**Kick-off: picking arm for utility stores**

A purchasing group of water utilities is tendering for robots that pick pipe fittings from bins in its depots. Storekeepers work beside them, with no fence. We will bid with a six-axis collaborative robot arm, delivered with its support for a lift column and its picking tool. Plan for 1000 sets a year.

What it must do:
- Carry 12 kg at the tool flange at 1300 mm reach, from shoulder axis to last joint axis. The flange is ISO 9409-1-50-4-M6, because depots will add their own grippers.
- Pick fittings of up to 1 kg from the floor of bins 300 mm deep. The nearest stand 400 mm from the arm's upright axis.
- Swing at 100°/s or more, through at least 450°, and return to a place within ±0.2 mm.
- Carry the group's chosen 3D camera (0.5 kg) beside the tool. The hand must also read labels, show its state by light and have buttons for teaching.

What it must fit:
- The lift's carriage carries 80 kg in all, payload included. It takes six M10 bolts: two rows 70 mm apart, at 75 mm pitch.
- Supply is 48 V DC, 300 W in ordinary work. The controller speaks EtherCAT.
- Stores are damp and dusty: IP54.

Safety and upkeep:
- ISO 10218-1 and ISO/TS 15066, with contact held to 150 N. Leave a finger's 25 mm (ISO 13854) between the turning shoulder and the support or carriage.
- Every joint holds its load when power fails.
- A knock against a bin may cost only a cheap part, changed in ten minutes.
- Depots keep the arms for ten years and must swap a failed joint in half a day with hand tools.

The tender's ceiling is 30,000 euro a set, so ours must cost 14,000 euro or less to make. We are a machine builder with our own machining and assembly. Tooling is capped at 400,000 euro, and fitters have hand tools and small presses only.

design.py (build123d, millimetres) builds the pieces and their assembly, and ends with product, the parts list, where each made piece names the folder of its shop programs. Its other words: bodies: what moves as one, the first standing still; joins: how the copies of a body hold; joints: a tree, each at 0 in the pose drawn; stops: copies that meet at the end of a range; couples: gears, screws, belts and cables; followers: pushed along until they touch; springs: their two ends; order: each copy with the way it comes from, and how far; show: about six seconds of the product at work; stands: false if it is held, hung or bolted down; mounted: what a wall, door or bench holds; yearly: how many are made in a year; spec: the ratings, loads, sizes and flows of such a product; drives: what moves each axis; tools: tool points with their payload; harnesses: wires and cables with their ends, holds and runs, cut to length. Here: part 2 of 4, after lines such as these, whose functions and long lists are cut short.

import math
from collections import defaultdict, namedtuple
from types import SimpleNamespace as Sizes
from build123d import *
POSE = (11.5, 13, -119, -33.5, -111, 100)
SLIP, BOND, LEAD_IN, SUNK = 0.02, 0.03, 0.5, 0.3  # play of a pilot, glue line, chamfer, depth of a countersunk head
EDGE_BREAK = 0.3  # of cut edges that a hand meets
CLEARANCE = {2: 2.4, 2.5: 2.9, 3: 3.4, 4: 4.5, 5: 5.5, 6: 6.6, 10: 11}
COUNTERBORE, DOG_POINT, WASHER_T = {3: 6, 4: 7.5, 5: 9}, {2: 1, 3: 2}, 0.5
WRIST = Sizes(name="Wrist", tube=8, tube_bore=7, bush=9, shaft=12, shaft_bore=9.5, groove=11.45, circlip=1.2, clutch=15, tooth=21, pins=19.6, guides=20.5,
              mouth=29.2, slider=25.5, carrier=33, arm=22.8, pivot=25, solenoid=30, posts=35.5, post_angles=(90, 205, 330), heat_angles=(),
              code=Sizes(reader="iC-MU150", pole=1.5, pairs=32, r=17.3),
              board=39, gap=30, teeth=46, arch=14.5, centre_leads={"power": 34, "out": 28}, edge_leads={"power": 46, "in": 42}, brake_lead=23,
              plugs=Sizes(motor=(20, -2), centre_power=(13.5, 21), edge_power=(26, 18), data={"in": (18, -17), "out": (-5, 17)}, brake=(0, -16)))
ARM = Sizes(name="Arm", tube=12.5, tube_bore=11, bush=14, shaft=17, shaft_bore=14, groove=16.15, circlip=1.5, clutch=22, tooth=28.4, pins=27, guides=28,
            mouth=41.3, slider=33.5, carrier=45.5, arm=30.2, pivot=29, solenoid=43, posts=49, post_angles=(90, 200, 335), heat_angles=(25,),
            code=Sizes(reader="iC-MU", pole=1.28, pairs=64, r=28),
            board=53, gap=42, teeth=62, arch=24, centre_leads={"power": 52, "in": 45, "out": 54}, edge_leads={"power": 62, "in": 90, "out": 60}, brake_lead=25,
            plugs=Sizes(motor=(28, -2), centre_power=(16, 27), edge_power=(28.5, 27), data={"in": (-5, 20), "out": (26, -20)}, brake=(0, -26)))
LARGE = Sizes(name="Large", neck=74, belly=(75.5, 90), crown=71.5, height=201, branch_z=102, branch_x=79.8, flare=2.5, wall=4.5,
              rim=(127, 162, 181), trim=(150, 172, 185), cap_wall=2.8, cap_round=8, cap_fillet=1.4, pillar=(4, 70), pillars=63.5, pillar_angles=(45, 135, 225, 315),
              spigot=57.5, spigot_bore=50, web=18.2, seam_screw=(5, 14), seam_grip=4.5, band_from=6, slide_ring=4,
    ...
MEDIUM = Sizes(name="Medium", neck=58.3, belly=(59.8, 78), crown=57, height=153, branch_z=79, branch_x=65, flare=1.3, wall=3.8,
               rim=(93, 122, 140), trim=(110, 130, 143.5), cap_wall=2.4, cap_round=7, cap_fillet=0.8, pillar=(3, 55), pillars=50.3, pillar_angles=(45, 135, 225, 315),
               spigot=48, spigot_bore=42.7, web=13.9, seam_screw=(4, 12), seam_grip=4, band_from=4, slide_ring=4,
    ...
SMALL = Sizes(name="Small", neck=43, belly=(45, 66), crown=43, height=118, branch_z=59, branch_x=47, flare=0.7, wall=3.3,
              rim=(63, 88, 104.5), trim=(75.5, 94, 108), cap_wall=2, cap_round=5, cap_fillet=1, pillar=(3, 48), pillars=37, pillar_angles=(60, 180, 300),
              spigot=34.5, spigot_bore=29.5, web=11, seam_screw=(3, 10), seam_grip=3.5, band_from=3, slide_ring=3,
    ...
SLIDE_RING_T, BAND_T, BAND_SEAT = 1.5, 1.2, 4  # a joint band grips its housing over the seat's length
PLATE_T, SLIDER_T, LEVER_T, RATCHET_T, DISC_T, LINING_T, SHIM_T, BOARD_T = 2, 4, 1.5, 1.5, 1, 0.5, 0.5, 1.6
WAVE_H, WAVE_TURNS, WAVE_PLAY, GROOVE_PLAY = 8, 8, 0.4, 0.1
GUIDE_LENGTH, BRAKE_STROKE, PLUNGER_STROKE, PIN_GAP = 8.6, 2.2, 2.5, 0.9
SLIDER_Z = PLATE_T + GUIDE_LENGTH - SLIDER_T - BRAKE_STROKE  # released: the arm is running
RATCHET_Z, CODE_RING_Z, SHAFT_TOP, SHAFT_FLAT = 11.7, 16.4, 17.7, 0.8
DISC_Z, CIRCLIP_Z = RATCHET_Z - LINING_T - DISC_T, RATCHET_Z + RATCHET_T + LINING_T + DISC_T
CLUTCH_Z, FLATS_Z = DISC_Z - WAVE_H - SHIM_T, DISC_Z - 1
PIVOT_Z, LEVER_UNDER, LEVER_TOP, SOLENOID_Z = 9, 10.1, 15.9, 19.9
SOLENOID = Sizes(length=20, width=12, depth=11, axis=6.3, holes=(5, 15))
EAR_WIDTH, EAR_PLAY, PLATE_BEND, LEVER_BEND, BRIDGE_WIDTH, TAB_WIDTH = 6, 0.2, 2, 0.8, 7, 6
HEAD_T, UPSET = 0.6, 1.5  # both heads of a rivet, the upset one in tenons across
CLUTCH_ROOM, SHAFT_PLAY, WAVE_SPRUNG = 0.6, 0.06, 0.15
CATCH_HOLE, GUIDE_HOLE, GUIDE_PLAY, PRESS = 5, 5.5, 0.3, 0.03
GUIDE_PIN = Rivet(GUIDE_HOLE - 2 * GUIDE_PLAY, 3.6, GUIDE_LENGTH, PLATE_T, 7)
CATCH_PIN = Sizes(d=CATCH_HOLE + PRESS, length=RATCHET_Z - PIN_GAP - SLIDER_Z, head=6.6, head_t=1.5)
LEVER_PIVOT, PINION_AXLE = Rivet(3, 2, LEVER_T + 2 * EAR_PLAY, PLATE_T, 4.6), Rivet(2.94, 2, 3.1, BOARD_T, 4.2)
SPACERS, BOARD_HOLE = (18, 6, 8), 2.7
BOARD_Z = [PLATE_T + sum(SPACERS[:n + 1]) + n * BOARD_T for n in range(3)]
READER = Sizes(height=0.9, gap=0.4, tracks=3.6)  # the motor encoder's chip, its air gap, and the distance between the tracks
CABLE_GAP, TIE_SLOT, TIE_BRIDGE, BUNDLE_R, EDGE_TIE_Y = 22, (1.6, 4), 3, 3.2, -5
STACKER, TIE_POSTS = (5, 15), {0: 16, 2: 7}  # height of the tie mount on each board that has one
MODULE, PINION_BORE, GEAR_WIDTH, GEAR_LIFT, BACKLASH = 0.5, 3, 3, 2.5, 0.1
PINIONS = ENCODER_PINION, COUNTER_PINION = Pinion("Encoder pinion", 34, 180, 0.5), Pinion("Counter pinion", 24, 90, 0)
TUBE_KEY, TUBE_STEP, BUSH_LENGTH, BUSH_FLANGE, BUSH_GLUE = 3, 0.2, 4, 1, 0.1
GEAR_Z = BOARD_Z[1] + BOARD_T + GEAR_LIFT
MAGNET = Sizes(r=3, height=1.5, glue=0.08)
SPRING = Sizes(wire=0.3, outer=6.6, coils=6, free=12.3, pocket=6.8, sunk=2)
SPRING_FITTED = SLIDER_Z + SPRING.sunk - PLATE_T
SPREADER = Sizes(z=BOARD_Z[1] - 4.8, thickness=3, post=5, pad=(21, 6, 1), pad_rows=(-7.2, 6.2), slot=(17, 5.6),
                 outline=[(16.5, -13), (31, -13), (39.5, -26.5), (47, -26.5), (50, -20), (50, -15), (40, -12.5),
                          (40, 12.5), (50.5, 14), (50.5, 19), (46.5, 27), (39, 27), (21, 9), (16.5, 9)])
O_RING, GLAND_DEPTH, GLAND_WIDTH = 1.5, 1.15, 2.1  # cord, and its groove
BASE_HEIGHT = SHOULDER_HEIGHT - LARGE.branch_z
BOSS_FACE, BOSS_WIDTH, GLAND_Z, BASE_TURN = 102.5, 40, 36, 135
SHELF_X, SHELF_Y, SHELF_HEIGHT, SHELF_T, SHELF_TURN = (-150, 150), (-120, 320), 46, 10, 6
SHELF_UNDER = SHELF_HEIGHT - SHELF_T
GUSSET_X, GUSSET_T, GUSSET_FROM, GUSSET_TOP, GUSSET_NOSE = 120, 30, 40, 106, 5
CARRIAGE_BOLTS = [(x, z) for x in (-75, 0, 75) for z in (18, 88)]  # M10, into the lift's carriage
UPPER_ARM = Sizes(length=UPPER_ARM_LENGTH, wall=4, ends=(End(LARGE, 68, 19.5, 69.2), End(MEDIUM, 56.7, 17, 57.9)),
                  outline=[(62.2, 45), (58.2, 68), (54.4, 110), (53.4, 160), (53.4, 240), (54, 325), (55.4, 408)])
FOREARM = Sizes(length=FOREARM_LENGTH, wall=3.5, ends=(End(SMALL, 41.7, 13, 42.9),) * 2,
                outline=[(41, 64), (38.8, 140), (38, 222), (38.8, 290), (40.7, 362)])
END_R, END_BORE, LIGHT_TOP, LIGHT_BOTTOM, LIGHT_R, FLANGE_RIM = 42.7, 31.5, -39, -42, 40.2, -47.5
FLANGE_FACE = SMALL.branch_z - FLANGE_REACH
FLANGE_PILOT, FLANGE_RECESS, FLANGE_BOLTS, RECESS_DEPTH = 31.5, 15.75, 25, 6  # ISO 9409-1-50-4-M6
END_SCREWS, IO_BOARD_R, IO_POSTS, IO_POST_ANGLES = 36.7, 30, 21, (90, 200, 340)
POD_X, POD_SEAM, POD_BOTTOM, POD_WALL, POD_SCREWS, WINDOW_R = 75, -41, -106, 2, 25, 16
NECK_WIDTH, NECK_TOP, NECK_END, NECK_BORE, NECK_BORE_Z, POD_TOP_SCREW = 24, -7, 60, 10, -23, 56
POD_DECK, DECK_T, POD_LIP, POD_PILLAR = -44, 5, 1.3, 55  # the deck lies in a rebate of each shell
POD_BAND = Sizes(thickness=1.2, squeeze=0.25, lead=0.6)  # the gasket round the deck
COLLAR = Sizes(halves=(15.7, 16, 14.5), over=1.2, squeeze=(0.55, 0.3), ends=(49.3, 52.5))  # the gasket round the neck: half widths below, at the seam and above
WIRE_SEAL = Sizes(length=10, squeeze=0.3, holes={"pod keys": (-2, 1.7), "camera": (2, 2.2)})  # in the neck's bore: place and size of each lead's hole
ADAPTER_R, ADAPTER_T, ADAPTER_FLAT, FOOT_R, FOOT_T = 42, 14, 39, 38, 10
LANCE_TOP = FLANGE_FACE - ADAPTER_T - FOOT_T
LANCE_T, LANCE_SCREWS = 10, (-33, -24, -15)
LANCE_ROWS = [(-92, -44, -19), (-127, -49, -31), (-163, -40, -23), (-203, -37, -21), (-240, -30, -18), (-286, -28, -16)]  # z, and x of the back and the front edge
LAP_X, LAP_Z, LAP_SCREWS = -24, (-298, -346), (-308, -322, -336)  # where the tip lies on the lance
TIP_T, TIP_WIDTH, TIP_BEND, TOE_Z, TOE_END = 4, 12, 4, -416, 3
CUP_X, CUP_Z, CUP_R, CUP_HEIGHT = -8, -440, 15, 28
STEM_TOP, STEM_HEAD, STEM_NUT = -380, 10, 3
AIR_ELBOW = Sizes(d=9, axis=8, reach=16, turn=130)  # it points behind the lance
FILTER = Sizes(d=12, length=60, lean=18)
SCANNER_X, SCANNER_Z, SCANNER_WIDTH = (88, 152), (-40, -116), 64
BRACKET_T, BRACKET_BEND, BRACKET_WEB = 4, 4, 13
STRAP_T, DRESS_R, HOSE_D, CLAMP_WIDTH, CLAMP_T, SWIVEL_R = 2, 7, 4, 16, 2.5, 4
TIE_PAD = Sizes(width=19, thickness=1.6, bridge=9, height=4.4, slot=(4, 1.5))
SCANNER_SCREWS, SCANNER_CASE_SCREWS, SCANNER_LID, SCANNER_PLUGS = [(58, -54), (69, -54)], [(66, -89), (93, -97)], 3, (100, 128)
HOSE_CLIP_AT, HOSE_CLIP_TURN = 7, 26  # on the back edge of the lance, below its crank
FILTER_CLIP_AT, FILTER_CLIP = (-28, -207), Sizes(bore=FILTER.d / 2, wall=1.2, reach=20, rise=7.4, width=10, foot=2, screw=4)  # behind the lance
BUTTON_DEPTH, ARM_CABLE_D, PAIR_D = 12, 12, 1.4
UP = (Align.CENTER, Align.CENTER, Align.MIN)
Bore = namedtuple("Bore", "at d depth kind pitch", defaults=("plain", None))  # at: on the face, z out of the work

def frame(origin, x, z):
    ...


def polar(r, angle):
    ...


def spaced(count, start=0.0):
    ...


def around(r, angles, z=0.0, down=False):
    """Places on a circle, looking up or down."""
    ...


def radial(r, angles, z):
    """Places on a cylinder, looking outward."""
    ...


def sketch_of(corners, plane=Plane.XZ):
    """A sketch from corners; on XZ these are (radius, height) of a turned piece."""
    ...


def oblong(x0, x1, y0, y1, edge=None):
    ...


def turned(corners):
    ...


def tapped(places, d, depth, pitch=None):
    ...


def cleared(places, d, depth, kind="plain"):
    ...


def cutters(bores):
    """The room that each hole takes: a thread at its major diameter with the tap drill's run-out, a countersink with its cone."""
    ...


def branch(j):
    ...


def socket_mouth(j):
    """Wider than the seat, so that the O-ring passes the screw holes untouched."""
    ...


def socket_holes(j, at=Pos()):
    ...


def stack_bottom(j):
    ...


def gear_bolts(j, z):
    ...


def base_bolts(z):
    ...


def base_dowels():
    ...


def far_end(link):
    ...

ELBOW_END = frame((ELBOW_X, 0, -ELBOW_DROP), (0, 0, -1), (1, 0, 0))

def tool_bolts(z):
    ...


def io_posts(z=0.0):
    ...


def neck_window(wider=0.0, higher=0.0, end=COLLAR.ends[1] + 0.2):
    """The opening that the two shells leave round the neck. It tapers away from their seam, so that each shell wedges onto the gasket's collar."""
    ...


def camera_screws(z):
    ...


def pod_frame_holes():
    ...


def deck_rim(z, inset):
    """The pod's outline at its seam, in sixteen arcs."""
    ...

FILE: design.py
def pod_frame_outline():
    """The deck, which carries the camera and both shells, and the neck that sits on the end body."""
    with BuildSketch() as outline:
        make_face(deck_rim(0, POD_LIP + POD_BAND.thickness - POD_BAND.squeeze).edges())
        with Locations((END_R + 4, 0)):
            Rectangle(20, NECK_WIDTH)
        fillet(outline.vertices().filter_by(lambda v: END_R < v.X < NECK_END and math.isclose(abs(v.Y), NECK_WIDTH / 2, abs_tol=0.001)), 5.5)
        Circle(END_R, mode=Mode.SUBTRACT)
    return outline.sketch


def make_pod_frame():
    with BuildPart() as pod_frame:
        extrude(Pos(0, 0, POD_DECK) * pod_frame_outline(), NECK_TOP - POD_DECK)
        with BuildSketch(Plane.XY.offset(POD_DECK + DECK_T)):
            Rectangle(4 * POD_X, 2 * POD_X)
            Rectangle(2 * NECK_END, NECK_WIDTH, mode=Mode.SUBTRACT)
        extrude(amount=NECK_TOP - POD_DECK, mode=Mode.SUBTRACT)
        add(cutters(pod_frame_holes()), mode=Mode.SUBTRACT)
    return pod_frame.part


def pod_gasket_body():
    top, crest = POD_DECK + DECK_T, POD_LIP - POD_BAND.squeeze
    rows = (POD_DECK, POD_LIP + 0.15), (POD_DECK + POD_BAND.lead, crest), (top - POD_BAND.lead, crest), (top, POD_LIP + 0.15)
    with BuildPart() as body:
        add(neck_window(*COLLAR.squeeze, COLLAR.ends[1]))
        with Locations((COLLAR.ends[0], 0, POD_SEAM)):
            Box(POD_X, POD_X, POD_X, align=(Align.MIN, Align.CENTER, Align.MAX), mode=Mode.SUBTRACT)
        Cylinder(END_R - COLLAR.squeeze[1], -2 * POD_BOTTOM, mode=Mode.SUBTRACT)
        add(Solid.make_loft([deck_rim(*row) for row in rows], True))
    return body.part


def make_pod_gasket():
    """A band round the deck, on which both shells' lips seal, and a collar round the neck, which seals their window and presses on the end body."""
    with BuildPart() as gasket:
        add(pod_gasket_body())
        extrude(Pos(0, 0, POD_DECK) * pod_frame_outline(), DECK_T, mode=Mode.SUBTRACT)
        with Locations((0, 0, POD_DECK)):
            Box(2 * NECK_END, NECK_WIDTH, NECK_TOP - POD_DECK, align=UP, mode=Mode.SUBTRACT)
    return gasket.part


# ---------------------------------------------------------------- Inside a joint


def output_flange_outline(j):
    face, pilot, sleeve, tube = j.gear.face, j.gear.bearing - SLIP, j.gear.bore - 0.4, j.rear.tube - TUBE_STEP
    floor = j.neck - SLIDE_RING_T
    return [(j.rear.tube_bore, j.web, LEAD_IN), (j.spigot, j.web), *socket_mouth(j)[::-1], (j.neck, 0, EDGE_BREAK), (j.neck, j.band_from, EDGE_BREAK),
            (floor, j.band_from), (floor, face, 0.3), (pilot, face), (pilot, face + 1.6, LEAD_IN), (sleeve, face + 1.6), (sleeve, face + 7),
            (tube, face + 7, 0.3), (tube, j.web + 1.2), (j.rear.tube_bore, j.web + 1.2)]


def output_bolts(j, z):
    return around(j.gear.output_bolts, spaced(12), z, down=True)


def output_flange_holes(j):
    return cleared(output_bolts(j, j.web), j.gear.thread, j.gear.face - j.web) + socket_holes(j)


def make_output_flange(j):
    with BuildPart() as flange:
        revolve(sketch_of(output_flange_outline(j)), Axis.Z)
        add(cutters(output_flange_holes(j)), mode=Mode.SUBTRACT)
    return flange.part


def tube_top(j):
    return j.deck + GEAR_Z + GEAR_WIDTH - 1


def centre_tube_outline(j):
    """Its turned foot is pressed into the output flange, so that it runs true."""
    k, low, step, foot = j.rear, j.web + 1.2, j.gear.face + 8, j.rear.tube - TUBE_STEP + PRESS
    return [(k.tube_bore, low, 0.2), (foot, low, 0.3), (foot, step), (k.tube, step + 1), (k.tube, tube_top(j), 0.3), (k.tube_bore, tube_top(j), 0.3)]


def make_centre_tube(j):
    with BuildPart() as tube:
        revolve(sketch_of(centre_tube_outline(j)), Axis.Z)
        with Locations((j.rear.tube, 0, tube_top(j))):  # notch for the gear's key
            Box(6, TUBE_KEY + 0.1, 4, mode=Mode.SUBTRACT)
    return tube.part


def input_end(j):
    return stack_bottom(j) + j.motor.stack - 3


def motor_shaft_outline(j):
    k, low, rotor, socket = j.rear, j.gear.seat + 0.5, j.motor.bore - BOND, j.gear.shaft + SLIP
    collar, top = stack_bottom(j) - 1, stack_bottom(j) + j.motor.stack + 1.5
    return [(socket, low, 0.4), (rotor + 1.5, low, 0.3), (rotor + 1.5, collar), (rotor, collar), (rotor, top, LEAD_IN), (k.clutch, top),
            (k.clutch, j.deck + CLUTCH_Z), (k.shaft, j.deck + CLUTCH_Z), (k.shaft, j.deck + SHAFT_TOP, 0.3),
            (k.shaft_bore, j.deck + SHAFT_TOP, 0.3), (k.shaft_bore, input_end(j)), (socket, input_end(j))]


def circlip_groove(j):
    """Radius, lower edge and width; DIN 471. The wave spring holds the clip against the upper flank."""
    return j.rear.groove, j.deck + CIRCLIP_Z - GROOVE_PLAY, j.rear.circlip + GROOVE_PLAY


def set_screws(j, r):
    return radial(r, (45, 135), j.gear.seat + (j.motor.winding + 0.5) / 2)


def motor_shaft_holes(j):
    return tapped(set_screws(j, j.motor.bore + 1.5), j.motor.set_screw[0], j.motor.bore - j.gear.shaft + 3)


def make_motor_shaft(j):
    groove, low, width = circlip_groove(j)
    with BuildPart() as shaft:
        revolve(sketch_of(motor_shaft_outline(j)), Axis.Z)
        revolve(sketch_of(oblong(groove, groove + 3, low, low + width)), Axis.Z, mode=Mode.SUBTRACT)
        with Locations((0, 0, j.deck + FLATS_Z)), PolarLocations(j.rear.shaft - SHAFT_FLAT + 2, 2, 90):  # flats that drive the brake discs
            Box(4, 20, 10, align=UP, mode=Mode.SUBTRACT)
        add(cutters(motor_shaft_holes(j)), mode=Mode.SUBTRACT)
    return shaft.part


def make_ratchet(k):
    """It turns on the shaft, and is driven only through its two linings."""
    with BuildPart() as ratchet:
        with BuildSketch() as outline:
            Circle(k.clutch)
            with PolarLocations(0, 4, 45):
                Polygon((k.clutch - 1, -3), (k.tooth, -2.2), (k.tooth, 2.2), (k.clutch - 1, 3), align=None)
            fillet(outline.vertices().filter_by(lambda v: math.hypot(v.X, v.Y) < k.clutch + 1 and abs(v.Y) > 1), 1)
            Circle(k.shaft + 2 * SHAFT_PLAY, mode=Mode.SUBTRACT)
        extrude(amount=RATCHET_T)
    return ratchet.part


def guide_pins(k, z=0.0):
    return around(k.guides, spaced(4, 45), z)


def catch_pins(k, z=0.0):
    """One beside each nose of the lever. They meet opposite teeth, so the plate takes a pure torque and stays square."""
    return around(k.pins, (90, 270), z)


def make_brake_disc(k):
    with BuildPart() as disc:
        with BuildSketch():
            Circle(k.clutch)
            with BuildSketch(mode=Mode.SUBTRACT):
                Circle(k.shaft + SHAFT_PLAY)
                Rectangle(3 * k.shaft, 2 * (k.shaft - SHAFT_FLAT + SHAFT_PLAY), mode=Mode.INTERSECT)
        extrude(amount=DISC_T)
    return disc.part


def sliding_plate_outline(k):
    with BuildSketch() as ring:
        Circle(k.slider)
        Circle(k.clutch + CLUTCH_ROOM, mode=Mode.SUBTRACT)
    return ring.sketch


def sliding_plate_holes(k):
    """From below: the guide holes with the springs' pockets, and the seats of the catch pins."""
    guides, catches = ([at * Rot(180, 0, 0) for at in places] for places in (guide_pins(k), catch_pins(k)))
    return [*(Bore(at, GUIDE_HOLE, SLIDER_T) for at in guides), *(Bore(at, SPRING.pocket, SPRING.sunk, "spot") for at in guides),
            *(Bore(at, CATCH_HOLE, SLIDER_T + 1, "ream") for at in catches)]


def make_sliding_plate(k):
    with BuildPart() as plate:
        extrude(sliding_plate_outline(k), SLIDER_T)
        add(cutters(sliding_plate_holes(k)), mode=Mode.SUBTRACT)
    return plate.part


def catch_pin_outline(stock=0.0):
    r, head = CATCH_PIN.d / 2 + stock, CATCH_PIN.head / 2
    return [(0, -CATCH_PIN.head_t), (head, -CATCH_PIN.head_t), (head, 0), (r, 0), (r, CATCH_PIN.length), (0, CATCH_PIN.length)]


def make_catch_pin():
    return turned(catch_pin_outline())


def bent_strip(corners, thickness, radius, x0, x1):
    """Sheet between x0 and x1 whose middle runs through corners (y, z), bent to that inner radius."""
    with BuildPart() as strip:
        with BuildLine(Plane.YZ.offset((x0 + x1) / 2)) as middle:
            FilletPolyline(corners, radius=radius + thickness / 2)
        start, ahead = (Vector((x0 + x1) / 2, *p) for p in corners[:2])
        with BuildSketch(Plane(origin=start, x_dir=(1, 0, 0), z_dir=ahead - start)):
            Rectangle(x1 - x0, thickness)
        sweep(path=middle.wire())
    return strip.part


def plate_ears(k):
    """The brake carrier's upright ears: x, width, y of the inner face, top, and the heights and size of their holes."""
    pivot = [(-k.pivot, EAR_WIDTH, side * (k.arm + LEVER_T + EAR_PLAY), PIVOT_Z + 3.2, [PIVOT_Z], LEVER_PIVOT.tenon + 0.05) for side in (-1, 1)]
    holes = [SOLENOID_Z + z for z in SOLENOID.holes]
    return [*pivot, (0, SOLENOID.width, -k.solenoid - SOLENOID.axis, holes[1] + 3.6, holes, CLEARANCE[2])]


def carrier_floor(k):
    """What stays flat: a ring with three lugs and the roots of the ears."""
    with BuildSketch() as floor:
        Circle(k.carrier)
        for angle in k.post_angles:
            with Locations(polar(k.posts - 3, angle)):
                SlotCenterToCenter(6, 7.4, rotation=angle)
        for x, width, y, *_ in plate_ears(k):
            side, root = math.copysign(1, y), abs(y) - PLATE_BEND
            with Locations((x, side * (root + 18.5))):
                Rectangle(width + 3, 40, mode=Mode.SUBTRACT)
            with Locations((x, side * (root - 5))):
                Rectangle(width, 10)
        Circle(k.clutch + CLUTCH_ROOM, mode=Mode.SUBTRACT)
        for angle in k.heat_angles:
            with Locations(polar(k.posts, angle)):
                Circle(SPREADER.post + 1, mode=Mode.SUBTRACT)
        with Locations(around(k.posts, k.post_angles)):
            Circle(CLEARANCE[2.5] / 2, mode=Mode.SUBTRACT)
    return floor.sketch


def carrier_holes(k):
    return [Bore(at, GUIDE_PIN.tenon, PLATE_T + 1) for at in guide_pins(k, PLATE_T)]


def make_brake_carrier(k):
    with BuildPart() as plate:
        extrude(carrier_floor(k), PLATE_T)
        add(cutters(carrier_holes(k)), mode=Mode.SUBTRACT)
        for x, width, y, top, holes, d in plate_ears(k):
            middle, level = y + math.copysign(PLATE_T / 2, y), PLATE_T / 2
            add(bent_strip([(y - math.copysign(PLATE_BEND + 1, y), level), (middle, level), (middle, top)], PLATE_T, PLATE_BEND, x - width / 2, x + width / 2))
            with Locations([Pos(x, middle, z) * Rot(90, 0, 0) for z in holes]):
                Cylinder(d / 2, 2 * PLATE_T, mode=Mode.SUBTRACT)
    return plate.part


def lever_arm(k):
    """Side view of a lever arm below its bends: the pivot's eye, and the round nose that presses the sliding plate."""
    top, eye, nose = LEVER_TOP - LEVER_T - LEVER_BEND, BRIDGE_WIDTH / 2, TAB_WIDTH / 2
    with BuildSketch() as arm:
        Polygon((-k.pivot - eye, top), (-k.pivot - eye, PIVOT_Z - eye), (-k.pivot + eye, PIVOT_Z - eye), (-k.pivot + 2 * eye, LEVER_UNDER),
                (0, LEVER_UNDER), (nose, SLIDER_Z + SLIDER_T + nose), (nose, top), align=None)
        with Locations((0, SLIDER_Z + SLIDER_T + nose)):
            Circle(nose)
        with Locations((0, top + nose)):
            Rectangle(4 * nose, 2 * nose, mode=Mode.SUBTRACT)
        with Locations((-k.pivot, PIVOT_Z)):
            Circle(LEVER_PIVOT.d / 2 + 0.1, mode=Mode.SUBTRACT)
    return arm.sketch


def make_brake_lever(k):
    y, level, low = k.arm + LEVER_T / 2, LEVER_TOP - LEVER_T / 2, LEVER_TOP - 2.5
    with BuildPart() as lever:
        for side in (-1, 1):
            extrude(Plane.XZ.offset(side * y) * lever_arm(k), LEVER_T / 2, both=True)
        add(bent_strip([(-y, low), (-y, level), (y, level), (y, low)], LEVER_T, LEVER_BEND, -k.pivot - BRIDGE_WIDTH / 2, -k.pivot + BRIDGE_WIDTH / 2))
        add(bent_strip([(-y, low), (-y, level), (-k.solenoid - 3, level)], LEVER_T, LEVER_BEND, -TAB_WIDTH / 2, TAB_WIDTH / 2))  # the solenoid's tab
    return lever.part


def rivet_shank(rivet):
    """From the shoulder up to the top of the axis."""
    r, top = rivet.d / 2, rivet.length + HEAD_T
    return [(r, 0), (r, rivet.length), (rivet.head / 2, rivet.length), (rivet.head / 2, top), (0, top)]


def make_shoulder_rivet(rivet):
    """As set: the tenon is upset under the sheet."""
    r, low = rivet.tenon / 2, -rivet.grip
    return turned([(0, low - HEAD_T), (UPSET * r, low - HEAD_T), (UPSET * r, low), (r, low), (r, 0), *rivet_shank(rivet)])


def make_brake_spring():
    return turned(oblong(SPRING.outer / 2 - SPRING.wire, SPRING.outer / 2, 0, SPRING_FITTED))


def gear_outline(teeth):
    """Involute teeth of 20 degrees, the first on +x."""
    pitch = MODULE * teeth / 2
    base, involute = pitch * math.cos(math.radians(20)), lambda angle: math.tan(angle) - angle
    half = lambda r: math.degrees((math.pi * MODULE - BACKLASH) / 2 / (2 * pitch) + involute(math.radians(20)) - involute(math.acos(min(base / r, 1))))
    radii = pitch - 1.25 * MODULE, pitch, pitch + MODULE
    flanks = [[polar(r, angle + side * half(r)) for r in radii[::-side]] for angle in spaced(teeth) for side in (-1, 1)]
    edges = [edge for flank, ahead in zip(flanks, flanks[1:] + flanks[:1]) for edge in (Edge.make_three_point_arc(*flank), Edge.make_line(flank[2], ahead[0]))]
    return Face(Wire(edges))


def make_tube_gear(k):
    """Keyed to the centre tube, and pressed onto its knurled end until the lip lies on the tube's face, which holds it square."""
    with BuildPart() as gear:
        extrude(gear_outline(k.teeth), GEAR_WIDTH, dir=(0, 0, 1))
        revolve(sketch_of([(0, 0), (k.tube + 0.27, 0), (k.tube - 0.045, 0.3), (k.tube - 0.045, GEAR_WIDTH - 1), (k.tube_bore, GEAR_WIDTH - 1),
                           (k.tube_bore + 0.3, GEAR_WIDTH), (0, GEAR_WIDTH)]), Axis.Z, mode=Mode.SUBTRACT)
        with Locations((k.tube, 0, 0.2)):
            Box(1.8, TUBE_KEY, GEAR_WIDTH - 1.2, align=UP)
    return gear.part


def pinion_place(k, pinion):
    return polar(MODULE * (k.teeth + pinion.teeth) / 2, pinion.angle)


def magnet_pocket():
    """The magnet lies on a ledge, over the recess for the axle's head."""
    recess, wall, ledge, floor = PINION_AXLE.head / 2 + 0.3, MAGNET.r + MAGNET.glue, GEAR_WIDTH - MAGNET.height, PINION_AXLE.length - GEAR_LIFT - 0.1
    return [(0, floor), (recess, floor), (recess, ledge), (wall, ledge), (wall, GEAR_WIDTH), (0, GEAR_WIDTH)]


def make_pinion(teeth, bore=PINION_BORE):
    with BuildPart() as pinion:
        extrude(gear_outline(teeth), GEAR_WIDTH, dir=(0, 0, 1))
        with Locations((0, 0, 0.1 - GEAR_LIFT)):
            Cone(2.9, MAGNET.r + 1.8, GEAR_LIFT - 0.1, align=UP)
        Hole(bore / 2)
        revolve(sketch_of(magnet_pocket()), Axis.Z, mode=Mode.SUBTRACT)
    return pinion.part


def heat_post_place():
    return around(ARM.posts, ARM.heat_angles)[0]


def make_heat_post():
    return turned(oblong(CLEARANCE[3] / 2, SPREADER.post, 0, SPREADER.z))


def spreader_outline():
    """Under the six transistors, with a slot for the motor plug's pins and an eye round a spacer that clocks it."""
    with BuildSketch() as outline:
        Polygon(SPREADER.outline, align=None)
        fillet(outline.vertices(), 2)
        with Locations(ARM.plugs.motor), Locations((0, sum(SPREADER.pad_rows) / 2)):
            SlotOverall(*SPREADER.slot, mode=Mode.SUBTRACT)
        with Locations(polar(ARM.posts, ARM.post_angles[-1])):
            Circle(3, mode=Mode.SUBTRACT)
    return outline.sketch


def spreader_holes():
    return cleared([heat_post_place() * Pos(0, 0, SPREADER.thickness)], 3, SPREADER.thickness, "sunk")


def make_heat_spreader():
    with BuildPart() as spreader:
        extrude(spreader_outline(), SPREADER.thickness)
        add(cutters(spreader_holes()), mode=Mode.SUBTRACT)
    return spreader.part


def reader_radius(k):
    """Midway between the code ring's master track and its nonius track."""
    return k.code.pairs * k.code.pole / math.pi - READER.tracks / 2


def stacker_place(k):
    return round(-0.36 * k.board), round(0.69 * k.board)


def tie_place(k, level):
    """Where a bundle is tied: on the axis at the control board, in the edge's gap at the encoder board."""
    return (0, 0) if level else (k.gap + BUNDLE_R, EDGE_TIE_Y)


def board_outline(k, level):
    """A round board with its screw holes, and notches for the solenoid, the cap's pillars and the cables."""
    j = SMALL if k is WRIST else MEDIUM
    with BuildSketch() as board:
        Circle(k.board)
        with Locations(around(j.pillars + 3, j.pillar_angles)):
            Circle(6.6, mode=Mode.SUBTRACT)
        with Locations((0, 6 - k.solenoid)):
            RectangleRounded(SOLENOID.width + 3, 30, 1.5, align=(Align.CENTER, Align.MAX), mode=Mode.SUBTRACT)
        if level < 2:
            Circle(k.bush + level * BUSH_GLUE, mode=Mode.SUBTRACT)
            with Locations((k.gap, 0)):
                RectangleRounded(30, CABLE_GAP, 2, align=(Align.MIN, Align.CENTER), mode=Mode.SUBTRACT)
        else:  # open over the power plugs, with a slot to lay the bundle in
            with Locations((6, -CABLE_GAP / 2)):
                RectangleRounded(80, 80, 3, align=(Align.MIN, Align.MIN), mode=Mode.SUBTRACT)
            with Locations((-BUNDLE_R, 0)):
                RectangleRounded(20, 12, 3, align=(Align.MIN, Align.CENTER), mode=Mode.SUBTRACT)
        if level == 0 and k.heat_angles:
            with Locations(heat_post_place() * Pos(-SPREADER.post - 1, SPREADER.post + 1)):
                RectangleRounded(30, CABLE_GAP, SPREADER.post, align=(Align.MIN, Align.MAX), mode=Mode.SUBTRACT)
        if level == 1:
            with Locations([pinion_place(k, pinion) for pinion in PINIONS]):
                Circle(PINION_AXLE.tenon / 2 + 0.025, mode=Mode.SUBTRACT)
        else:
            x, y = tie_place(k, level)
            with Locations((x - BUNDLE_R - TIE_BRIDGE, y)):
                SlotOverall(TIE_SLOT[1], TIE_SLOT[0], rotation=90, mode=Mode.SUBTRACT)
        with Locations(around(k.posts, k.post_angles)):
            Circle(BOARD_HOLE / 2, mode=Mode.SUBTRACT)
    return board.sketch


def make_joint_board(k, level):
    with BuildPart() as board:
        extrude(board_outline(k, level), BOARD_T)
    return board.part


def io_board_outline():
    with BuildSketch() as board:
        Circle(IO_BOARD_R)
        with Locations(io_posts()):
            Circle(BOARD_HOLE / 2, mode=Mode.SUBTRACT)
    return board.sketch


def make_io_board():
    with BuildPart() as board:
        extrude(io_board_outline(), BOARD_T)
    return board.part


# ---------------------------------------------------------------- Shelf and picking tool


def shelf_holes():
    top = Pos(0, 0, SHELF_HEIGHT) * Rot(0, 0, BASE_TURN)
    return [*tapped([top * at for at in base_bolts(0)], 10, SHELF_T + 3), *(Bore(top * at * Rot(180, 0, 0), 6, SHELF_T + 1, "ream") for at in base_dowels())]


def shelf_outline():
    return sketch_of(oblong(*SHELF_X, *SHELF_Y), Plane.XY)


def make_shelf():
    """Welded up with its front, ribs, gussets and back plate, it tilts 0.4 mrad under the stretched arm and its load."""
    with BuildPart() as shelf:
        extrude(Pos(0, 0, SHELF_UNDER) * shelf_outline(), SHELF_T, dir=(0, 0, 1))
        add(cutters(shelf_holes()), mode=Mode.SUBTRACT)
    return shelf.part


def front_outline():
    return sketch_of(oblong(*SHELF_X, 0, SHELF_UNDER), Plane.XY)


def rib_outline():
    front, back = SHELF_Y[0] + SHELF_T, SHELF_Y[1]
    return sketch_of([(front, 0), (back, 0), (back, SHELF_UNDER, SHELF_T), (front, SHELF_UNDER, SHELF_T)], Plane.XY)


def gusset_outline():
    """Gussets and back plate stay 40 mm or more from the shoulder's sweep, and so does the lift's carriage; a finger needs 25 (ISO 13854)."""
    back = SHELF_Y[1]
    return sketch_of([(GUSSET_FROM, SHELF_HEIGHT), (back, SHELF_HEIGHT, SHELF_T), (back, GUSSET_TOP), (back - GUSSET_NOSE, GUSSET_TOP),
                      (GUSSET_FROM, SHELF_HEIGHT + GUSSET_NOSE)], Plane.XY)


def back_outline():
    half = GUSSET_X + GUSSET_T / 2
    with BuildSketch() as back:
        Polygon(oblong(*SHELF_X, 0, SHELF_HEIGHT), align=None)
        Polygon(oblong(-half, half, 0, GUSSET_TOP), align=None)
        with Locations(CARRIAGE_BOLTS):
            Circle(CLEARANCE[10] / 2, mode=Mode.SUBTRACT)
    return back.sketch


def make_shelf_plate(outline, thickness):
    with BuildPart() as plate:
        extrude(outline(), thickness, dir=(0, 0, 1))
    return plate.part


def tool_adapter_outline():
    low, pilot = FLANGE_FACE - ADAPTER_T, FLANGE_RECESS - SLIP  # ISO 9409-1-50-4-M6
    return [(10, low, LEAD_IN), (ADAPTER_R, low, 1), (ADAPTER_R, FLANGE_FACE, 1), (pilot, FLANGE_FACE), (pilot, FLANGE_FACE + 4, LEAD_IN), (10, FLANGE_FACE + 4, LEAD_IN)]


def bracket_screws(x):
    return [Pos(x, y, FLANGE_FACE - ADAPTER_T / 2) * Rot(0, 90, 0) for y in (-8, 8)]


def tool_adapter_holes():
    return [*cleared(tool_bolts(FLANGE_FACE - ADAPTER_T), 6, ADAPTER_T), Bore(Pos(0, FLANGE_BOLTS, FLANGE_FACE), 6, 8, "ream"),
            *tapped(bracket_screws(ADAPTER_FLAT), 4, 9)]


def make_tool_adapter():
    with BuildPart() as adapter:
        revolve(sketch_of(tool_adapter_outline()), Axis.Z)
        split(bisect_by=Plane.YZ.offset(ADAPTER_FLAT), keep=Keep.BOTTOM)
        add(cutters(tool_adapter_holes()), mode=Mode.SUBTRACT)
    return adapter.part


def lance_foot_outline():
    top = LANCE_TOP + FOOT_T
    return [(0, LANCE_TOP), (FOOT_R, LANCE_TOP, 1), (FOOT_R, top, 1), (10 - SLIP, top), (10 - SLIP, top + 3, LEAD_IN), (0, top + 3)]


def lance_screws(z):
    return [Pos(x, 0, z) for x in LANCE_SCREWS]


def lance_foot_holes():
    return [*cleared(tool_bolts(LANCE_TOP), 6, FOOT_T), *(Bore(at, 11, 6.5, "spot") for at in tool_bolts(LANCE_TOP)),
            *cleared(lance_screws(LANCE_TOP + FOOT_T), 4, FOOT_T), *(Bore(at, 7.5, 4.5, "spot") for at in lance_screws(LANCE_TOP + FOOT_T))]

def make_lance_foot():
    with BuildPart() as foot:
        revolve(sketch_of(lance_foot_outline()), Axis.Z)
        add(cutters(lance_foot_holes()), mode=Mode.SUBTRACT)
    return foot.part


def lance_outline():
    """A cranked neck under the foot, and a blade that tapers to the rebate of the tip."""
    back, front = ([(row[side], row[0]) for row in LANCE_ROWS] for side in (1, 2))
    with BuildSketch() as outline:
        Polygon((1 - FOOT_R, LANCE_TOP), *back, (LAP_X - TIP_T, LAP_Z[0] + TIP_T), (LAP_X, LAP_Z[0] + 1), (LAP_X, LAP_Z[1]), (front[-1][0], LAP_Z[1]), *front[::-1],
                (-10, LANCE_TOP - 11), (0, LANCE_TOP - 4), (0, LANCE_TOP), align=None)
        fillet(outline.vertices().filter_by(lambda v: LAP_Z[0] + TIP_T + 1 < v.Y < LANCE_TOP - 5), 12)
    return outline.sketch


def clip_place():
    crank, below = (Vector(x, 0, z) for z, x, _ in LANCE_ROWS[1:3])
    down = (below - crank).normalized()
    return frame(crank + down * HOSE_CLIP_AT, down, Vector(0, 1, 0).cross(down)) * Rot(0, 0, HOSE_CLIP_TURN)


def filter_clip_place():
    return frame((FILTER_CLIP_AT[0], LANCE_T / 2, FILTER_CLIP_AT[1]), (1, 0, 0), (0, 1, 0)) * Rot(0, 0, FILTER.lean)


def lap_screws(x):
    return [Pos(x, 0, z) * Rot(0, -90, 0) for z in LAP_SCREWS]


def lance_holes():
    return [*tapped(lance_screws(LANCE_TOP), 4, 8), *tapped([clip_place(), filter_clip_place()], 4, LANCE_T + 2),
            *tapped(lap_screws(LAP_X), 3, LANCE_ROWS[-1][2] - LAP_X + 1)]


def make_lance():
    with BuildPart() as lance:
        extrude(Plane.XZ * lance_outline(), LANCE_T / 2, both=True)
        add(cutters(lance_holes()), mode=Mode.SUBTRACT)
    return lance.part


def lance_tip_holes():
    return cleared(lap_screws(LAP_X - TIP_T), 3, TIP_T + 1) + cleared([Pos(CUP_X, 0, TOE_Z - TIP_T) * Rot(180, 0, 0)], 6, TIP_T + 1)


def make_lance_tip():
    """A strip with a toe for the cup's stem: it bends in a crash, and is changed by its three screws."""
    x, z = LAP_X - TIP_T / 2, TOE_Z - TIP_T / 2
    with BuildPart() as tip:
        add(Rot(0, 0, -90) * bent_strip([(x, LAP_Z[0]), (x, z), (TOE_END, z)], TIP_T, TIP_BEND, -TIP_WIDTH / 2, TIP_WIDTH / 2))
        add(cutters(lance_tip_holes()), mode=Mode.SUBTRACT)
    return tip.part


def bracket_cheek():
    """Side view of a cheek beyond its bend."""
    root, middle, half = ADAPTER_FLAT + BRACKET_T + BRACKET_BEND, FLANGE_FACE - ADAPTER_T / 2, BRACKET_WEB / 2
    with BuildSketch() as cheek:
        Polygon((root, middle - half), (root + 4, middle - half), (SCANNER_X[0] - 3, -84), (SCANNER_X[0] - 3, -46), (root + 6, -46), (root + 4, middle + half),
                (root, middle + half), align=None)
        fillet(cheek.vertices().filter_by(lambda v: v.X > root + 1), 3)
        with Locations(SCANNER_SCREWS):
            Circle(CLEARANCE[4] / 2, mode=Mode.SUBTRACT)
    return cheek.sketch


def scanner_screws(y, places=SCANNER_SCREWS):
    return [frame((x, side * y, z), (1, 0, 0), (0, side, 0)) for side in (-1, 1) for x, z in places]


def make_scanner_bracket():
    y, x = (SCANNER_WIDTH + BRACKET_T) / 2, ADAPTER_FLAT + BRACKET_T / 2
    with BuildPart() as bracket:
        strip = bent_strip([(x + 7.5, -y), (x, -y), (x, y), (x + 7.5, y)], BRACKET_T, BRACKET_BEND, -BRACKET_WEB / 2, BRACKET_WEB / 2)
        add(frame((0, 0, FLANGE_FACE - ADAPTER_T / 2), (0, 0, 1), (0, 1, 0)) * strip)
        for side in (-1, 1):
            extrude(Plane.XZ.offset(side * y) * bracket_cheek(), BRACKET_T / 2, both=True)
        add(cutters(cleared(bracket_screws(ADAPTER_FLAT + BRACKET_T), 4, BRACKET_T)), mode=Mode.SUBTRACT)
    return bracket.part


# ---------------------------------------------------------------- Bought: the strain wave gear


def gear_levels(g):
    """Heights of the teeth's two ends, the flexspline's brim and the rollers' middle, and half the rollers' diagonal."""
    teeth, brim = g.face + g.width + 3, g.seat - 1.6 * g.cover
    return teeth, teeth + 0.28 * g.pitch, brim, (g.ring + brim) / 2 + 1, 0.07 * g.r


def o_ring_bores(j):
    """Inside diameters of the O-rings on the gear's output face and on its seat."""
    g = j.gear
    return round(g.bearing + g.output_bolts - g.thread / 2 - O_RING), round(j.motor.r + g.bolts - g.thread / 2 - O_RING + 0.4)


def o_ring_groove(bore, z):
    middle = (bore + O_RING) / 2
    return sketch_of(oblong(middle - GLAND_WIDTH / 2, middle + GLAND_WIDTH / 2, z - GLAND_DEPTH, z + GLAND_DEPTH))


def gear_ring(j, outline):
    """One of the rings that the gear's twelve long screws pass through."""
    with BuildPart() as ring:
        revolve(sketch_of(outline), Axis.Z)
        with Locations(gear_bolts(j, j.gear.ring)):
            Hole(j.gear.thread / 2 + 0.25, j.gear.seat)
    return ring.part


def make_output_bearing(j):
    g, (_, _, brim, z, half) = j.gear, gear_levels(j.gear)
    return gear_ring(j, [(g.hub + 0.3, g.ring), (g.r, g.ring, 0.3), (g.r, brim), (g.hub + 0.3, brim), (g.hub + 0.3, z + half - 0.15),
                         (g.hub + 0.15 + half, z), (g.hub + 0.3, z - half + 0.15)])


def make_crossed_rollers(j):
    r, (*_, z, half) = j.gear.hub + 0.15, gear_levels(j.gear)
    return turned([(r - half + 0.05, z), (r + 0.025, z - half + 0.025), (r + half, z), (r + 0.025, z + half - 0.025)])


def make_flexspline(j):
    g, (teeth, _, brim, *_) = j.gear, gear_levels(j.gear)
    return gear_ring(j, [(g.pitch - 0.5, teeth), (g.pitch, teeth), (g.pitch, brim), (g.r, brim), (g.r, g.seat - g.cover), (g.hub, g.seat - g.cover),
                         (g.hub, brim + 0.5), (g.pitch - 0.5, brim + 0.5)])


def make_gear_cover(j):
    g, low = j.gear, j.gear.seat - j.gear.width - 3
    with BuildPart() as cover:
        add(gear_ring(j, [(g.bearing, low), (g.bearing + 3, low), (g.bearing + 4, g.seat - g.cover), (g.r, g.seat - g.cover), (g.r, g.seat, LEAD_IN), (g.bearing, g.seat)]))
        revolve(o_ring_groove(o_ring_bores(j)[1], g.seat), Axis.Z, mode=Mode.SUBTRACT)
    return cover.part


def circular_spline_holes(j):
    return tapped(output_bolts(j, j.gear.face), j.gear.thread, 2 * j.gear.thread + 1.5)


def make_circular_spline(j):
    g, (teeth, teeth_top, brim, z, half) = j.gear, gear_levels(j.gear)
    with BuildPart() as spline:
        revolve(sketch_of([(g.bearing, g.face, LEAD_IN), (g.hub, g.face, LEAD_IN), (g.hub, z - half + 0.15), (g.hub + 0.15 - half, z), (g.hub, z + half - 0.15),
                           (g.hub, brim - 0.8), (g.pitch + 1.5, brim - 0.8), (g.pitch + 1.5, teeth_top), (g.pitch + 0.1, teeth_top),
                           (g.pitch + 0.1, teeth - 0.7), (g.bearing, teeth - 0.7)]), Axis.Z)
        revolve(o_ring_groove(o_ring_bores(j)[0], g.face), Axis.Z, mode=Mode.SUBTRACT)
        add(cutters(circular_spline_holes(j)), mode=Mode.SUBTRACT)
    return spline.part


def make_wave_generator(j):
    """Its hollow shaft has two cross holes for the dog points of the motor shaft's screws."""
    g, (teeth, teeth_top, *_), d = j.gear, gear_levels(j.gear), j.motor.set_screw[0]
    with BuildPart() as cam:
        revolve(sketch_of([(g.bore, g.face + 2), (g.shaft, g.face + 2), (g.shaft, teeth), (g.pitch - 0.55, teeth, 0.3), (g.pitch - 0.55, teeth_top, 0.3),
                           (g.shaft, teeth_top), (g.shaft, input_end(j), LEAD_IN), (g.bore, input_end(j))]), Axis.Z)
        add(cutters(Bore(at, DOG_POINT[d], d / 2 + 0.5) for at in set_screws(j, g.shaft)), mode=Mode.SUBTRACT)
    return cam.part


def make_input_bearing(j):
    g, third = j.gear, (j.gear.bearing - j.gear.shaft) / 3
    with BuildPart() as bearing:
        revolve(sketch_of(oblong(g.shaft + 0.02, g.bearing, 0, g.width, 0.2)), Axis.Z)
        for z in (0, g.width):
            revolve(sketch_of(oblong(g.shaft + third, g.bearing - third, z - 0.3, z + 0.3)), Axis.Z, mode=Mode.SUBTRACT)
    return bearing.part


def make_input_seal(j):
    """Its rim is pressed into the cover, and its lip onto the shaft."""
    lip, rim = j.gear.shaft - 0.15, j.gear.bearing + 0.15
    return turned([(lip, 0.5), (lip + 1, 0.5), (lip + 1.8, 2), (rim - 1.15, 2), (rim - 1.15, 0), (rim, 0), (rim, 2.8), (lip + 1.2, 2.8)])


# ---------------------------------------------------------------- Bought: motor, brake and encoder parts


def make_stator(j):
    m = j.motor
    with BuildPart() as stator:
        revolve(sketch_of([(m.gap, 0), (m.r, 0), (m.r, m.stack, 0.4), (m.gap, m.stack)]), Axis.Z)
        with PolarLocations(m.gap, m.slots):
            Box(2.4, 1.2, m.stack, align=UP, mode=Mode.SUBTRACT)
    return stator.part


def make_windings(j):
    m = j.motor
    with BuildPart() as windings:
        for low, end in ((-m.winding, -m.winding), (m.stack, m.stack + m.winding)):
            revolve(sketch_of(oblong(m.gap + 1.3, m.r - m.rim, low, low + m.winding, 1)), Axis.Z)
            with Locations((0, 0, end)), PolarLocations((m.r + m.gap) / 2, m.slots, 180 / m.slots):
                Box(m.r - m.gap, 0.9, 1.5 * m.winding, mode=Mode.SUBTRACT)
    return windings.part


def make_rotor(j):
    m = j.motor
    with BuildPart() as rotor:
        revolve(sketch_of(oblong(m.bore, m.gap - 0.6, -1, m.stack + 1, 0.4)), Axis.Z)
        with Locations((0, 0, -1)), PolarLocations(m.gap - 0.6, m.slots + 2):
            Box(4, 0.5, m.stack + 2, align=UP, mode=Mode.SUBTRACT)
    return rotor.part


def wave_radii(k):
    return k.shaft + WAVE_PLAY, k.clutch - WAVE_PLAY


def make_wave_spring(j):
    """Flat wire, coiled crest to crest. Its levelled end turns are sprung into the shim and the lower brake disc."""
    wire, span = j.wave.thickness + 0.03, WAVE_H + 2 * WAVE_SPRUNG - j.wave.thickness
    pitch, steps = (span - wire) / (WAVE_TURNS - 1), round(6 * j.wave.waves * WAVE_TURNS)

    def height(turn):
        low, high = (min(max(z, 0), span) for z in (pitch * (turn - 1) + wire, pitch * turn))
        return low + (high - low) * math.sin(math.pi * j.wave.waves * turn) ** 2 - WAVE_SPRUNG

    turns = [WAVE_TURNS * n / steps for n in range(steps + 1)]
    rims = [Edge.make_spline([Vector(*polar(r, 360 * turn), height(turn)) for turn in turns], parameters=turns) for r in wave_radii(j.rear)]
    with BuildPart() as spring:
        add(Solid.extrude(Face.make_surface_from_curves(*rims), (0, 0, j.wave.thickness)))
    return spring.part


def solenoid_screws(y):
    return [frame((0, -y, z), (1, 0, 0), (0, -1, 0)) for z in SOLENOID.holes]


def make_solenoid():
    with BuildPart() as solenoid:
        with Locations((0, SOLENOID.depth / 2 - SOLENOID.axis)):
            Box(SOLENOID.width, SOLENOID.depth, SOLENOID.length, align=UP)
            with Locations((0, 3, 1.5)):
                Box(SOLENOID.width, SOLENOID.depth, SOLENOID.length - 3, align=UP, mode=Mode.SUBTRACT)
        Cylinder(4.4, SOLENOID.length, align=UP)
        revolve(sketch_of([(0, 0), (0.85, 0), (0.85, 6), (2.1, 6), (2.1, SOLENOID.length), (0, SOLENOID.length)]), Axis.Z, mode=Mode.SUBTRACT)
        add(cutters(tapped(solenoid_screws(SOLENOID.axis), 2, 2.5)), mode=Mode.SUBTRACT)
    return solenoid.part


def make_plunger():
    """The round head of its push rod meets the frame at the end of the stroke, and keeps it in."""
    neck, head = -PLUNGER_STROKE, SOLENOID_Z - LEVER_TOP - PLUNGER_STROKE
    with BuildPart() as plunger:
        revolve(sketch_of([(0, neck), (0.75, neck), (0.75, 6), (2, 6), (2, SOLENOID.length + 1, 0.3), (0, SOLENOID.length + 1)]), Axis.Z)
        with Locations((0, 0, neck)):
            Sphere(head, arc_size2=0, align=(Align.CENTER, Align.CENTER, Align.MAX))
    return plunger.part


def make_circlip(k):
    with BuildPart() as clip:
        with BuildSketch():
            Circle(k.groove + 2.8)
            with Locations([polar(k.groove + 2.2, angle) for angle in (-17, 17)]):
                Circle(2.1)
                Circle(1, mode=Mode.SUBTRACT)
            Circle(k.groove, mode=Mode.SUBTRACT)
            with Locations((k.groove, 0)):
                Rectangle(10, 4, mode=Mode.SUBTRACT)
        extrude(amount=k.circlip)
    return clip.part


def make_code_ring(k):
    seat, top = SHAFT_TOP - CODE_RING_Z, BOARD_Z[0] - READER.height - READER.gap - CODE_RING_Z
    return turned([(k.shaft + BOND, 0, 0.3), (k.shaft + 2, 0), (k.shaft + 2, seat - 0.5), (k.code.r, seat - 0.5), (k.code.r, top),
                   (k.shaft_bore, top), (k.shaft_bore, seat), (k.shaft + BOND, seat)])


def make_tube_bush(k):
    bore, low = k.tube + 0.05, BUSH_FLANGE - BUSH_LENGTH
    return turned([(bore, low, 0.3), (k.bush, low, 0.3), (k.bush, 0), (k.bush + 2, 0), (k.bush + 2, BUSH_FLANGE), (bore, BUSH_FLANGE)])


def make_gap_pad():
    with BuildPart() as pad:
        Box(*SPREADER.pad, align=UP)
    return pad.part


def make_magnet():
    return turned([(0, 0), (MAGNET.r, 0, 0.15), (MAGNET.r, MAGNET.height, 0.15), (0, MAGNET.height)])


def make_tie_mount(height):
    """A post beside the bundle, on a barbed foot that snaps into the board's slot."""
    foot = -BUNDLE_R - TIE_BRIDGE
    with BuildPart() as mount:
        extrude(sketch_of([(foot - 1.3, 0), (1.1 - BUNDLE_R, 0), (1.1 - BUNDLE_R, height), (0.1 - BUNDLE_R, height), (0.1 - BUNDLE_R, 1), (foot - 1.3, 1)]),
                TIE_SLOT[1] / 2, both=True)
        barb = TIE_SLOT[0] / 2 + 0.35
        extrude(sketch_of([(foot - barb, -BOARD_T), (foot - 0.4, -BOARD_T - 1.2), (foot + 0.4, -BOARD_T - 1.2), (foot + barb, -BOARD_T)]), 1.2, both=True)
        with BuildSketch(), Locations((foot, 0)):
            SlotOverall(TIE_SLOT[1], TIE_SLOT[0], rotation=90)
        extrude(amount=-BOARD_T)
    return mount.part


def make_stacker(height):
    with BuildPart() as stacker:
        Box(STACKER[1], STACKER[0], height, align=UP)
    return stacker.part


# ---------------------------------------------------------------- Bought: fasteners and fittings

SOCKET_HEAD = {2: 3.8, 2.5: 4.5, 3: 5.5, 4: 7, 5: 8.5, 6: 10, 10: 16}
KEY = {2: 1.5, 2.5: 2, 3: 2.5, 4: 3, 5: 4, 6: 5, 10: 8}
FLATS = {2.5: 5, 3: 5.5, 4: 7}


def make_screw(standard, d, length):
    r, key = d / 2, KEY[d]
    head, top, key, depth = {
        "ISO4762": ([(r, 0), (SOCKET_HEAD[d] / 2, 0), (SOCKET_HEAD[d] / 2, d, d / 10)], d, key, 0.55 * d),
        "ISO10642": ([(r, -0.62 * d), (1.12 * d, 0)], 0, 0.8 * key, 0.44 * d),
        "ISO7380": ([(r, 0), (0.95 * d, 0), (0.95 * d, 0.08 * d), (0.86 * d, 0.22 * d), (0.4 * d, 0.55 * d)], 0.55 * d, 0.8 * key, 0.33 * d),
        "ISO7045": ([(r, 0), (d, 0), (d, 0.8 * d, 0.4 * d)], 0.8 * d, 0.8 * key, 0.45 * d),
        "ISO4028": ([(r, 0)], 0, d / 2, d / 2)}[standard]
    tip = [(DOG_POINT[d] / 2, -length), (DOG_POINT[d] / 2, r - length), (r, r - length, 0.12 * d)] if standard == "ISO4028" else [(r, -length, 0.12 * d)]
    with BuildPart() as screw:
        revolve(sketch_of([(0, -length), *tip, *head, (0, top)]), Axis.Z)
        with BuildSketch(Plane.XY.offset(top)):
            RegularPolygon(key / 2, 6, major_radius=False)
        extrude(amount=-depth, mode=Mode.SUBTRACT)
    return screw.part


def spacer_threads(d, length):
    """Length of a hexagon spacer's stud, and depth of its thread."""
    return 2 * d, min(length - 1.5, 3 * d)


def make_spacer(d, length):
    stud, depth = spacer_threads(d, length)
    with BuildPart() as spacer:
        with BuildSketch():
            RegularPolygon(FLATS[d] / 2, 6, major_radius=False, rotation=30)
        extrude(amount=length)
        revolve(sketch_of([(0, -stud), (d / 2, -stud, 0.3), (d / 2, 0), (0, 0)]), Axis.Z)
        with Locations((0, 0, length)):
            Hole(d / 2, depth)
    return spacer.part


def make_dowel(d, length):
    return turned([(0, 0), (d / 2, 0, d / 10), (d / 2, length, d / 10), (0, length)])


def make_washer(bore, outside, thickness):
    return turned(oblong(bore / 2, outside / 2, 0, thickness))


def make_o_ring(bore, cord):
    with BuildPart() as ring:
        Torus((bore + cord) / 2, cord / 2)
    return ring.part


def with_hexagons(outline, *hexagons, bore=0.0):
    """A turned fitting with hexagons (across flats, from, to)."""
    with BuildPart() as fitting:
        revolve(sketch_of(outline), Axis.Z)
        for flats, low, high in hexagons:
            with BuildSketch(Plane.XY.offset(low)):
                RegularPolygon(flats / 2, 6, major_radius=False)
                Circle(bore or flats / 4, mode=Mode.SUBTRACT)
            extrude(amount=high - low)
    return fitting.part


def make_gland():
    r = ARM_CABLE_D / 2
    return with_hexagons([(r, -9), (10, -9, 1), (10, 0), (12, 0), (12, 6.5), (10.6, 6.5), (10.6, 10), (12.3, 10), (12.3, 27, 4.5), (r, 27)],
                         (25, 1, 6.5), (25, 10, 20), bore=8)


def make_button():
    return turned([(0, -BUTTON_DEPTH), (5, -BUTTON_DEPTH), (5, -8), (6, -8, 0.4), (6, 0), (7, 0), (7, 1.8, 0.8), (4.6, 1.8), (4.6, 1), (4.3, 1), (4.3, 2.2, 0.4), (0, 2.2)])


def make_button_nut():
    return with_hexagons(oblong(6, 6.8, 0, 2), (14, 0, 2), bore=6.4)


def make_tool_socket():
    return turned([(0, -BUTTON_DEPTH), (5, -BUTTON_DEPTH, 0.4), (5, 0), (6.5, 0), (6.5, 1.5, 0.3), (4, 1.5), (4, -5), (0, -5)])  # IEC 61076-2-104, M8


def make_socket_cap():
    with BuildPart() as cap:
        add(with_hexagons([(0, -5), (4, -5, 0.4), (4, 0), (5, 0), (5, 3.4), (0, 3.4)], (11, 0, 3)))
        with Locations((0, 0, 3.4)):
            Box(9, 1, 2, mode=Mode.SUBTRACT)
    return cap.part


def make_wire_seal():
    """It lies half in the end body and half in the neck, and so seals the saddle as well as the leads."""
    r, half = NECK_BORE / 2 + WIRE_SEAL.squeeze, WIRE_SEAL.length / 2
    with BuildPart() as seal:
        revolve(sketch_of([(0, -half), (r, -half, 0.8), (r, half, 0.8), (0, half)]), Axis.Z)
        for y, d in WIRE_SEAL.holes.values():
            with Locations((0, y)):
                Hole(d / 2)
    return seal.part


def camera_holes():
    return tapped(camera_screws(POD_DECK), 2.5, 6)


def make_camera():
    """Sensor block and lens barrel."""
    front = POD_BOTTOM + POD_WALL + 2
    with BuildPart() as camera:
        with Locations((POD_X, 0, POD_DECK - 30)):
            Box(29, 29, 30, align=UP)
        add(Pos(POD_X, 0) * turned([(0, front + 1.5), (7, front + 1.5), (8.5, front), (10, front), (10, POD_DECK - 30), (0, POD_DECK - 30)]))
        add(cutters(camera_holes()), mode=Mode.SUBTRACT)
    return camera.part


def make_ring_light():
    return turned(oblong(10, WINDOW_R + 1, 0, 6, 0.5))


def make_window():
    return turned(oblong(0, WINDOW_R + 3, 0, 1.5))


def scanner_outline(grow=0.0):
    with BuildSketch(Plane.XY.offset(SCANNER_Z[0])) as outline:
        with Locations((sum(SCANNER_X) / 2, 0)):
            RectangleRounded(SCANNER_X[1] - SCANNER_X[0] - 3 + 2 * grow, SCANNER_WIDTH + 2 * grow, 22 + grow)
    return outline.sketch


def make_scanner():
    with BuildPart() as scanner:
        extrude(Pos(0, 0, -SCANNER_LID) * scanner_outline(), SCANNER_Z[1] - SCANNER_Z[0] + SCANNER_LID + 4)
    return scanner.part


def make_scanner_lid():
    with BuildPart() as lid:
        extrude(scanner_outline(), -SCANNER_LID)
        fillet(lid.edges().group_by(Axis.Z)[-1], 1.5)
    return lid.part


def scanner_holes():
    return tapped(scanner_screws(SCANNER_WIDTH / 2), 4, 7)


def make_scanner_hood():
    (back, front), (top, low) = SCANNER_X, SCANNER_Z
    with BuildPart() as hood:
        extrude(scanner_outline(1.5), low - top)
        with BuildSketch(Plane.XZ):
            with BuildLine():
                Spline((back - 2, low + 10), (back + 20, low + 14), (back + 40, low + 40), (front + 2, top - 12))
                Polyline((front + 2, top - 12), (front + 2, top), (back - 2, top), (back - 2, low + 10))
            make_face()
        extrude(amount=SCANNER_WIDTH, both=True, mode=Mode.SUBTRACT)
        extrude(sketch_of([(back - 26, low + 6, 2), (back + 10, low + 6, 2), (back + 10, top - 7, 2), (back - 35, top - 7, 2), (back - 35, top - 22), (back - 26, top - 28)]),
                SCANNER_WIDTH / 2, both=True)
        extrude(scanner_outline(), low - top + 4, mode=Mode.SUBTRACT)
        with Locations([((back + front) / 2, y, low) for y in (-19, 0, 19)]):  # two lenses and the projector
            Cylinder(7, 3, mode=Mode.SUBTRACT)
        sides = [Plane(at) for at in scanner_screws(SCANNER_WIDTH / 2, SCANNER_CASE_SCREWS)]
        with BuildSketch(*sides):  # heads of the camera's own screws
            Circle(2.6)
            RegularPolygon(1.15, 6, mode=Mode.SUBTRACT)
        extrude(amount=1.4)
        add(cutters(scanner_holes()), mode=Mode.SUBTRACT)
    return hood.part


def make_cup_holder():
    """A hollow stem from its head at z = 0: an M5 port, a long thread by which two nuts set its height, and the cup's barb."""
    seat = CUP_Z - STEM_TOP
    return with_hexagons([(1, seat - 6), (1.7, seat - 6), (2.45, seat - 3.5), (1.9, seat - 3.5), (1.9, seat), (3, seat, 0.4), (3, -STEM_HEAD), (3.9, -STEM_HEAD), (3.9, 0),
                          (2.5, 0), (2.5, -6), (1, -7)], (8, -STEM_HEAD, -2), bore=3.5)


def make_thin_nut():
    return with_hexagons(oblong(3, 4.8, 0, STEM_NUT), (10, 0, STEM_NUT), bore=4)


def make_air_elbow():
    """It swivels on its stud; the hose goes in from +x."""
    r, reach = AIR_ELBOW.d / 2, AIR_ELBOW.reach
    sideways = Pos(0, 0, AIR_ELBOW.axis) * Rot(0, 90, 0)
    with BuildPart() as elbow:
        add(with_hexagons([(0, -4), (2.5, -4, 0.4), (2.5, 0), (3.8, 0), (3.8, AIR_ELBOW.axis), (0, AIR_ELBOW.axis)], (8, 0, 2.5)))
        add(sideways * turned([(0, -r - 0.5), (r, -r - 0.5, 1), (r, reach - 2.5), (r - 1.2, reach - 2.5), (r - 1.2, reach - 1), (r, reach - 1), (r, reach), (0, reach)]))
        add([turned(oblong(0, 1.2, -4, AIR_ELBOW.axis)), sideways * turned(oblong(0, HOSE_D / 2, -2, reach))], mode=Mode.SUBTRACT)
    return elbow.part


def filter_end(side):
    """A push-in end of the filter with its release collar, from the skin into the bore."""
    r, end = FILTER.d / 2, FILTER.length / 2
    return [(x, side * z) for x, z in ((r, end - 10), (r - 1, end - 9), (r - 1, end - 3), (r - 2.4, end - 3), (r - 2.4, end - 1.2), (r - 1.2, end - 1.2), (r - 1.2, end),
                                       (HOSE_D / 2, end))]


def make_filter():
    return turned([(HOSE_D / 2, 4), (FILTER.d / 2, 4), *filter_end(-1)])


def make_filter_head():
    return with_hexagons([(HOSE_D / 2, 4), (FILTER.d / 2, 4), *filter_end(1)], (FILTER.d + 1, 12, 19), bore=4)


def make_suction_cup():
    """A bell, from its neck at z = 0."""
    with BuildPart() as cup:
        with BuildSketch(Plane.XZ):
            with BuildLine():
                Polyline((2.4, -9), (2.4, -3.5), (1.8, -3.5), (1.8, 0), (5, 0), (5.5, -5))
                RadiusArc((5.5, -5), (CUP_R, -CUP_HEIGHT), 60)
                Line((CUP_R, -CUP_HEIGHT), (CUP_R - 1.5, -CUP_HEIGHT))
                RadiusArc((2.4, -9), (CUP_R - 1.5, -CUP_HEIGHT), 40)
            make_face()
        revolve(axis=Axis.Z)
    return cup.part


def make_clip(c):
    with BuildPart() as clip:
        with BuildSketch(Plane.XZ):
            Polygon(oblong(-c.screw - 1, c.reach, 0, c.foot), align=None)
            with Locations((c.reach, c.rise)):
                Circle(c.bore + c.wall)
                Circle(c.bore, mode=Mode.SUBTRACT)
        extrude(amount=c.width / 2, both=True)
        Hole(CLEARANCE[c.screw] / 2)
    return clip.part


def make_tie_pad():
    """A self-adhesive base, with a bridge that takes a cable tie either way."""
    with BuildPart() as pad:
        for width, height in ((TIE_PAD.width, TIE_PAD.thickness), (TIE_PAD.bridge, TIE_PAD.height)):
            with BuildSketch():
                RectangleRounded(width, width, 1.5)
            extrude(amount=height)
        with Locations([Pos(0, 0, TIE_PAD.thickness) * Rot(0, 0, angle) for angle in (0, 90)]):
            Box(TIE_PAD.width, *TIE_PAD.slot, align=UP, mode=Mode.SUBTRACT)
    return pad.part


def clamp_place(s):
    return Pos(s.r + STRAP_T / 2 + s.rise + CLAMP_T + DRESS_R, 0) * Rot(-s.slant, s.pitch, 0)


def make_strap(s):
    """A hook-and-loop strap round a link. Its clamp for the conduit has rounded mouths, and is turned to the conduit's way."""
    with BuildPart() as clamp:
        with BuildSketch(Plane.XZ), Locations((DRESS_R + CLAMP_T / 2, 0)):
            SlotOverall(CLAMP_WIDTH, CLAMP_T, rotation=90)
        revolve(axis=Axis.Z)
    with BuildPart() as strap:
        revolve(sketch_of(oblong(s.r, s.r + STRAP_T, -s.width / 2, s.width / 2), Plane.YZ), Axis.Z)
        with Locations(Plane.YZ.offset(s.r + STRAP_T / 4)):
            Cylinder(SWIVEL_R, s.rise + STRAP_T, align=UP)
        add(clamp_place(s) * clamp.part)
    return strap.part


# ---------------------------------------------------------------- The chain of joints
# Each joint has two frames on its axis: that of its housing (case) and that of its output flange (out).

SHELF = Rot(0, 0, SHELF_TURN)
FOOT = SHELF * Pos(0, 0, SHELF_HEIGHT) * Rot(0, 0, BASE_TURN)
OUT_1 = FOOT * Pos(0, 0, BASE_HEIGHT)
CASE_1 = OUT_1 * Rot(0, 0, 90 + POSE[0])
OUT_2 = CASE_1 * branch(LARGE)
CASE_2 = OUT_2 * Rot(0, 0, POSE[1])
UPPER = CASE_2 * branch(LARGE)
CASE_3 = UPPER * far_end(UPPER_ARM) * branch(MEDIUM).inverse()
OUT_3 = CASE_3 * Rot(0, 0, 180 + POSE[2])
FORE = OUT_3 * ELBOW_END
CASE_4 = FORE * far_end(FOREARM) * branch(SMALL).inverse()
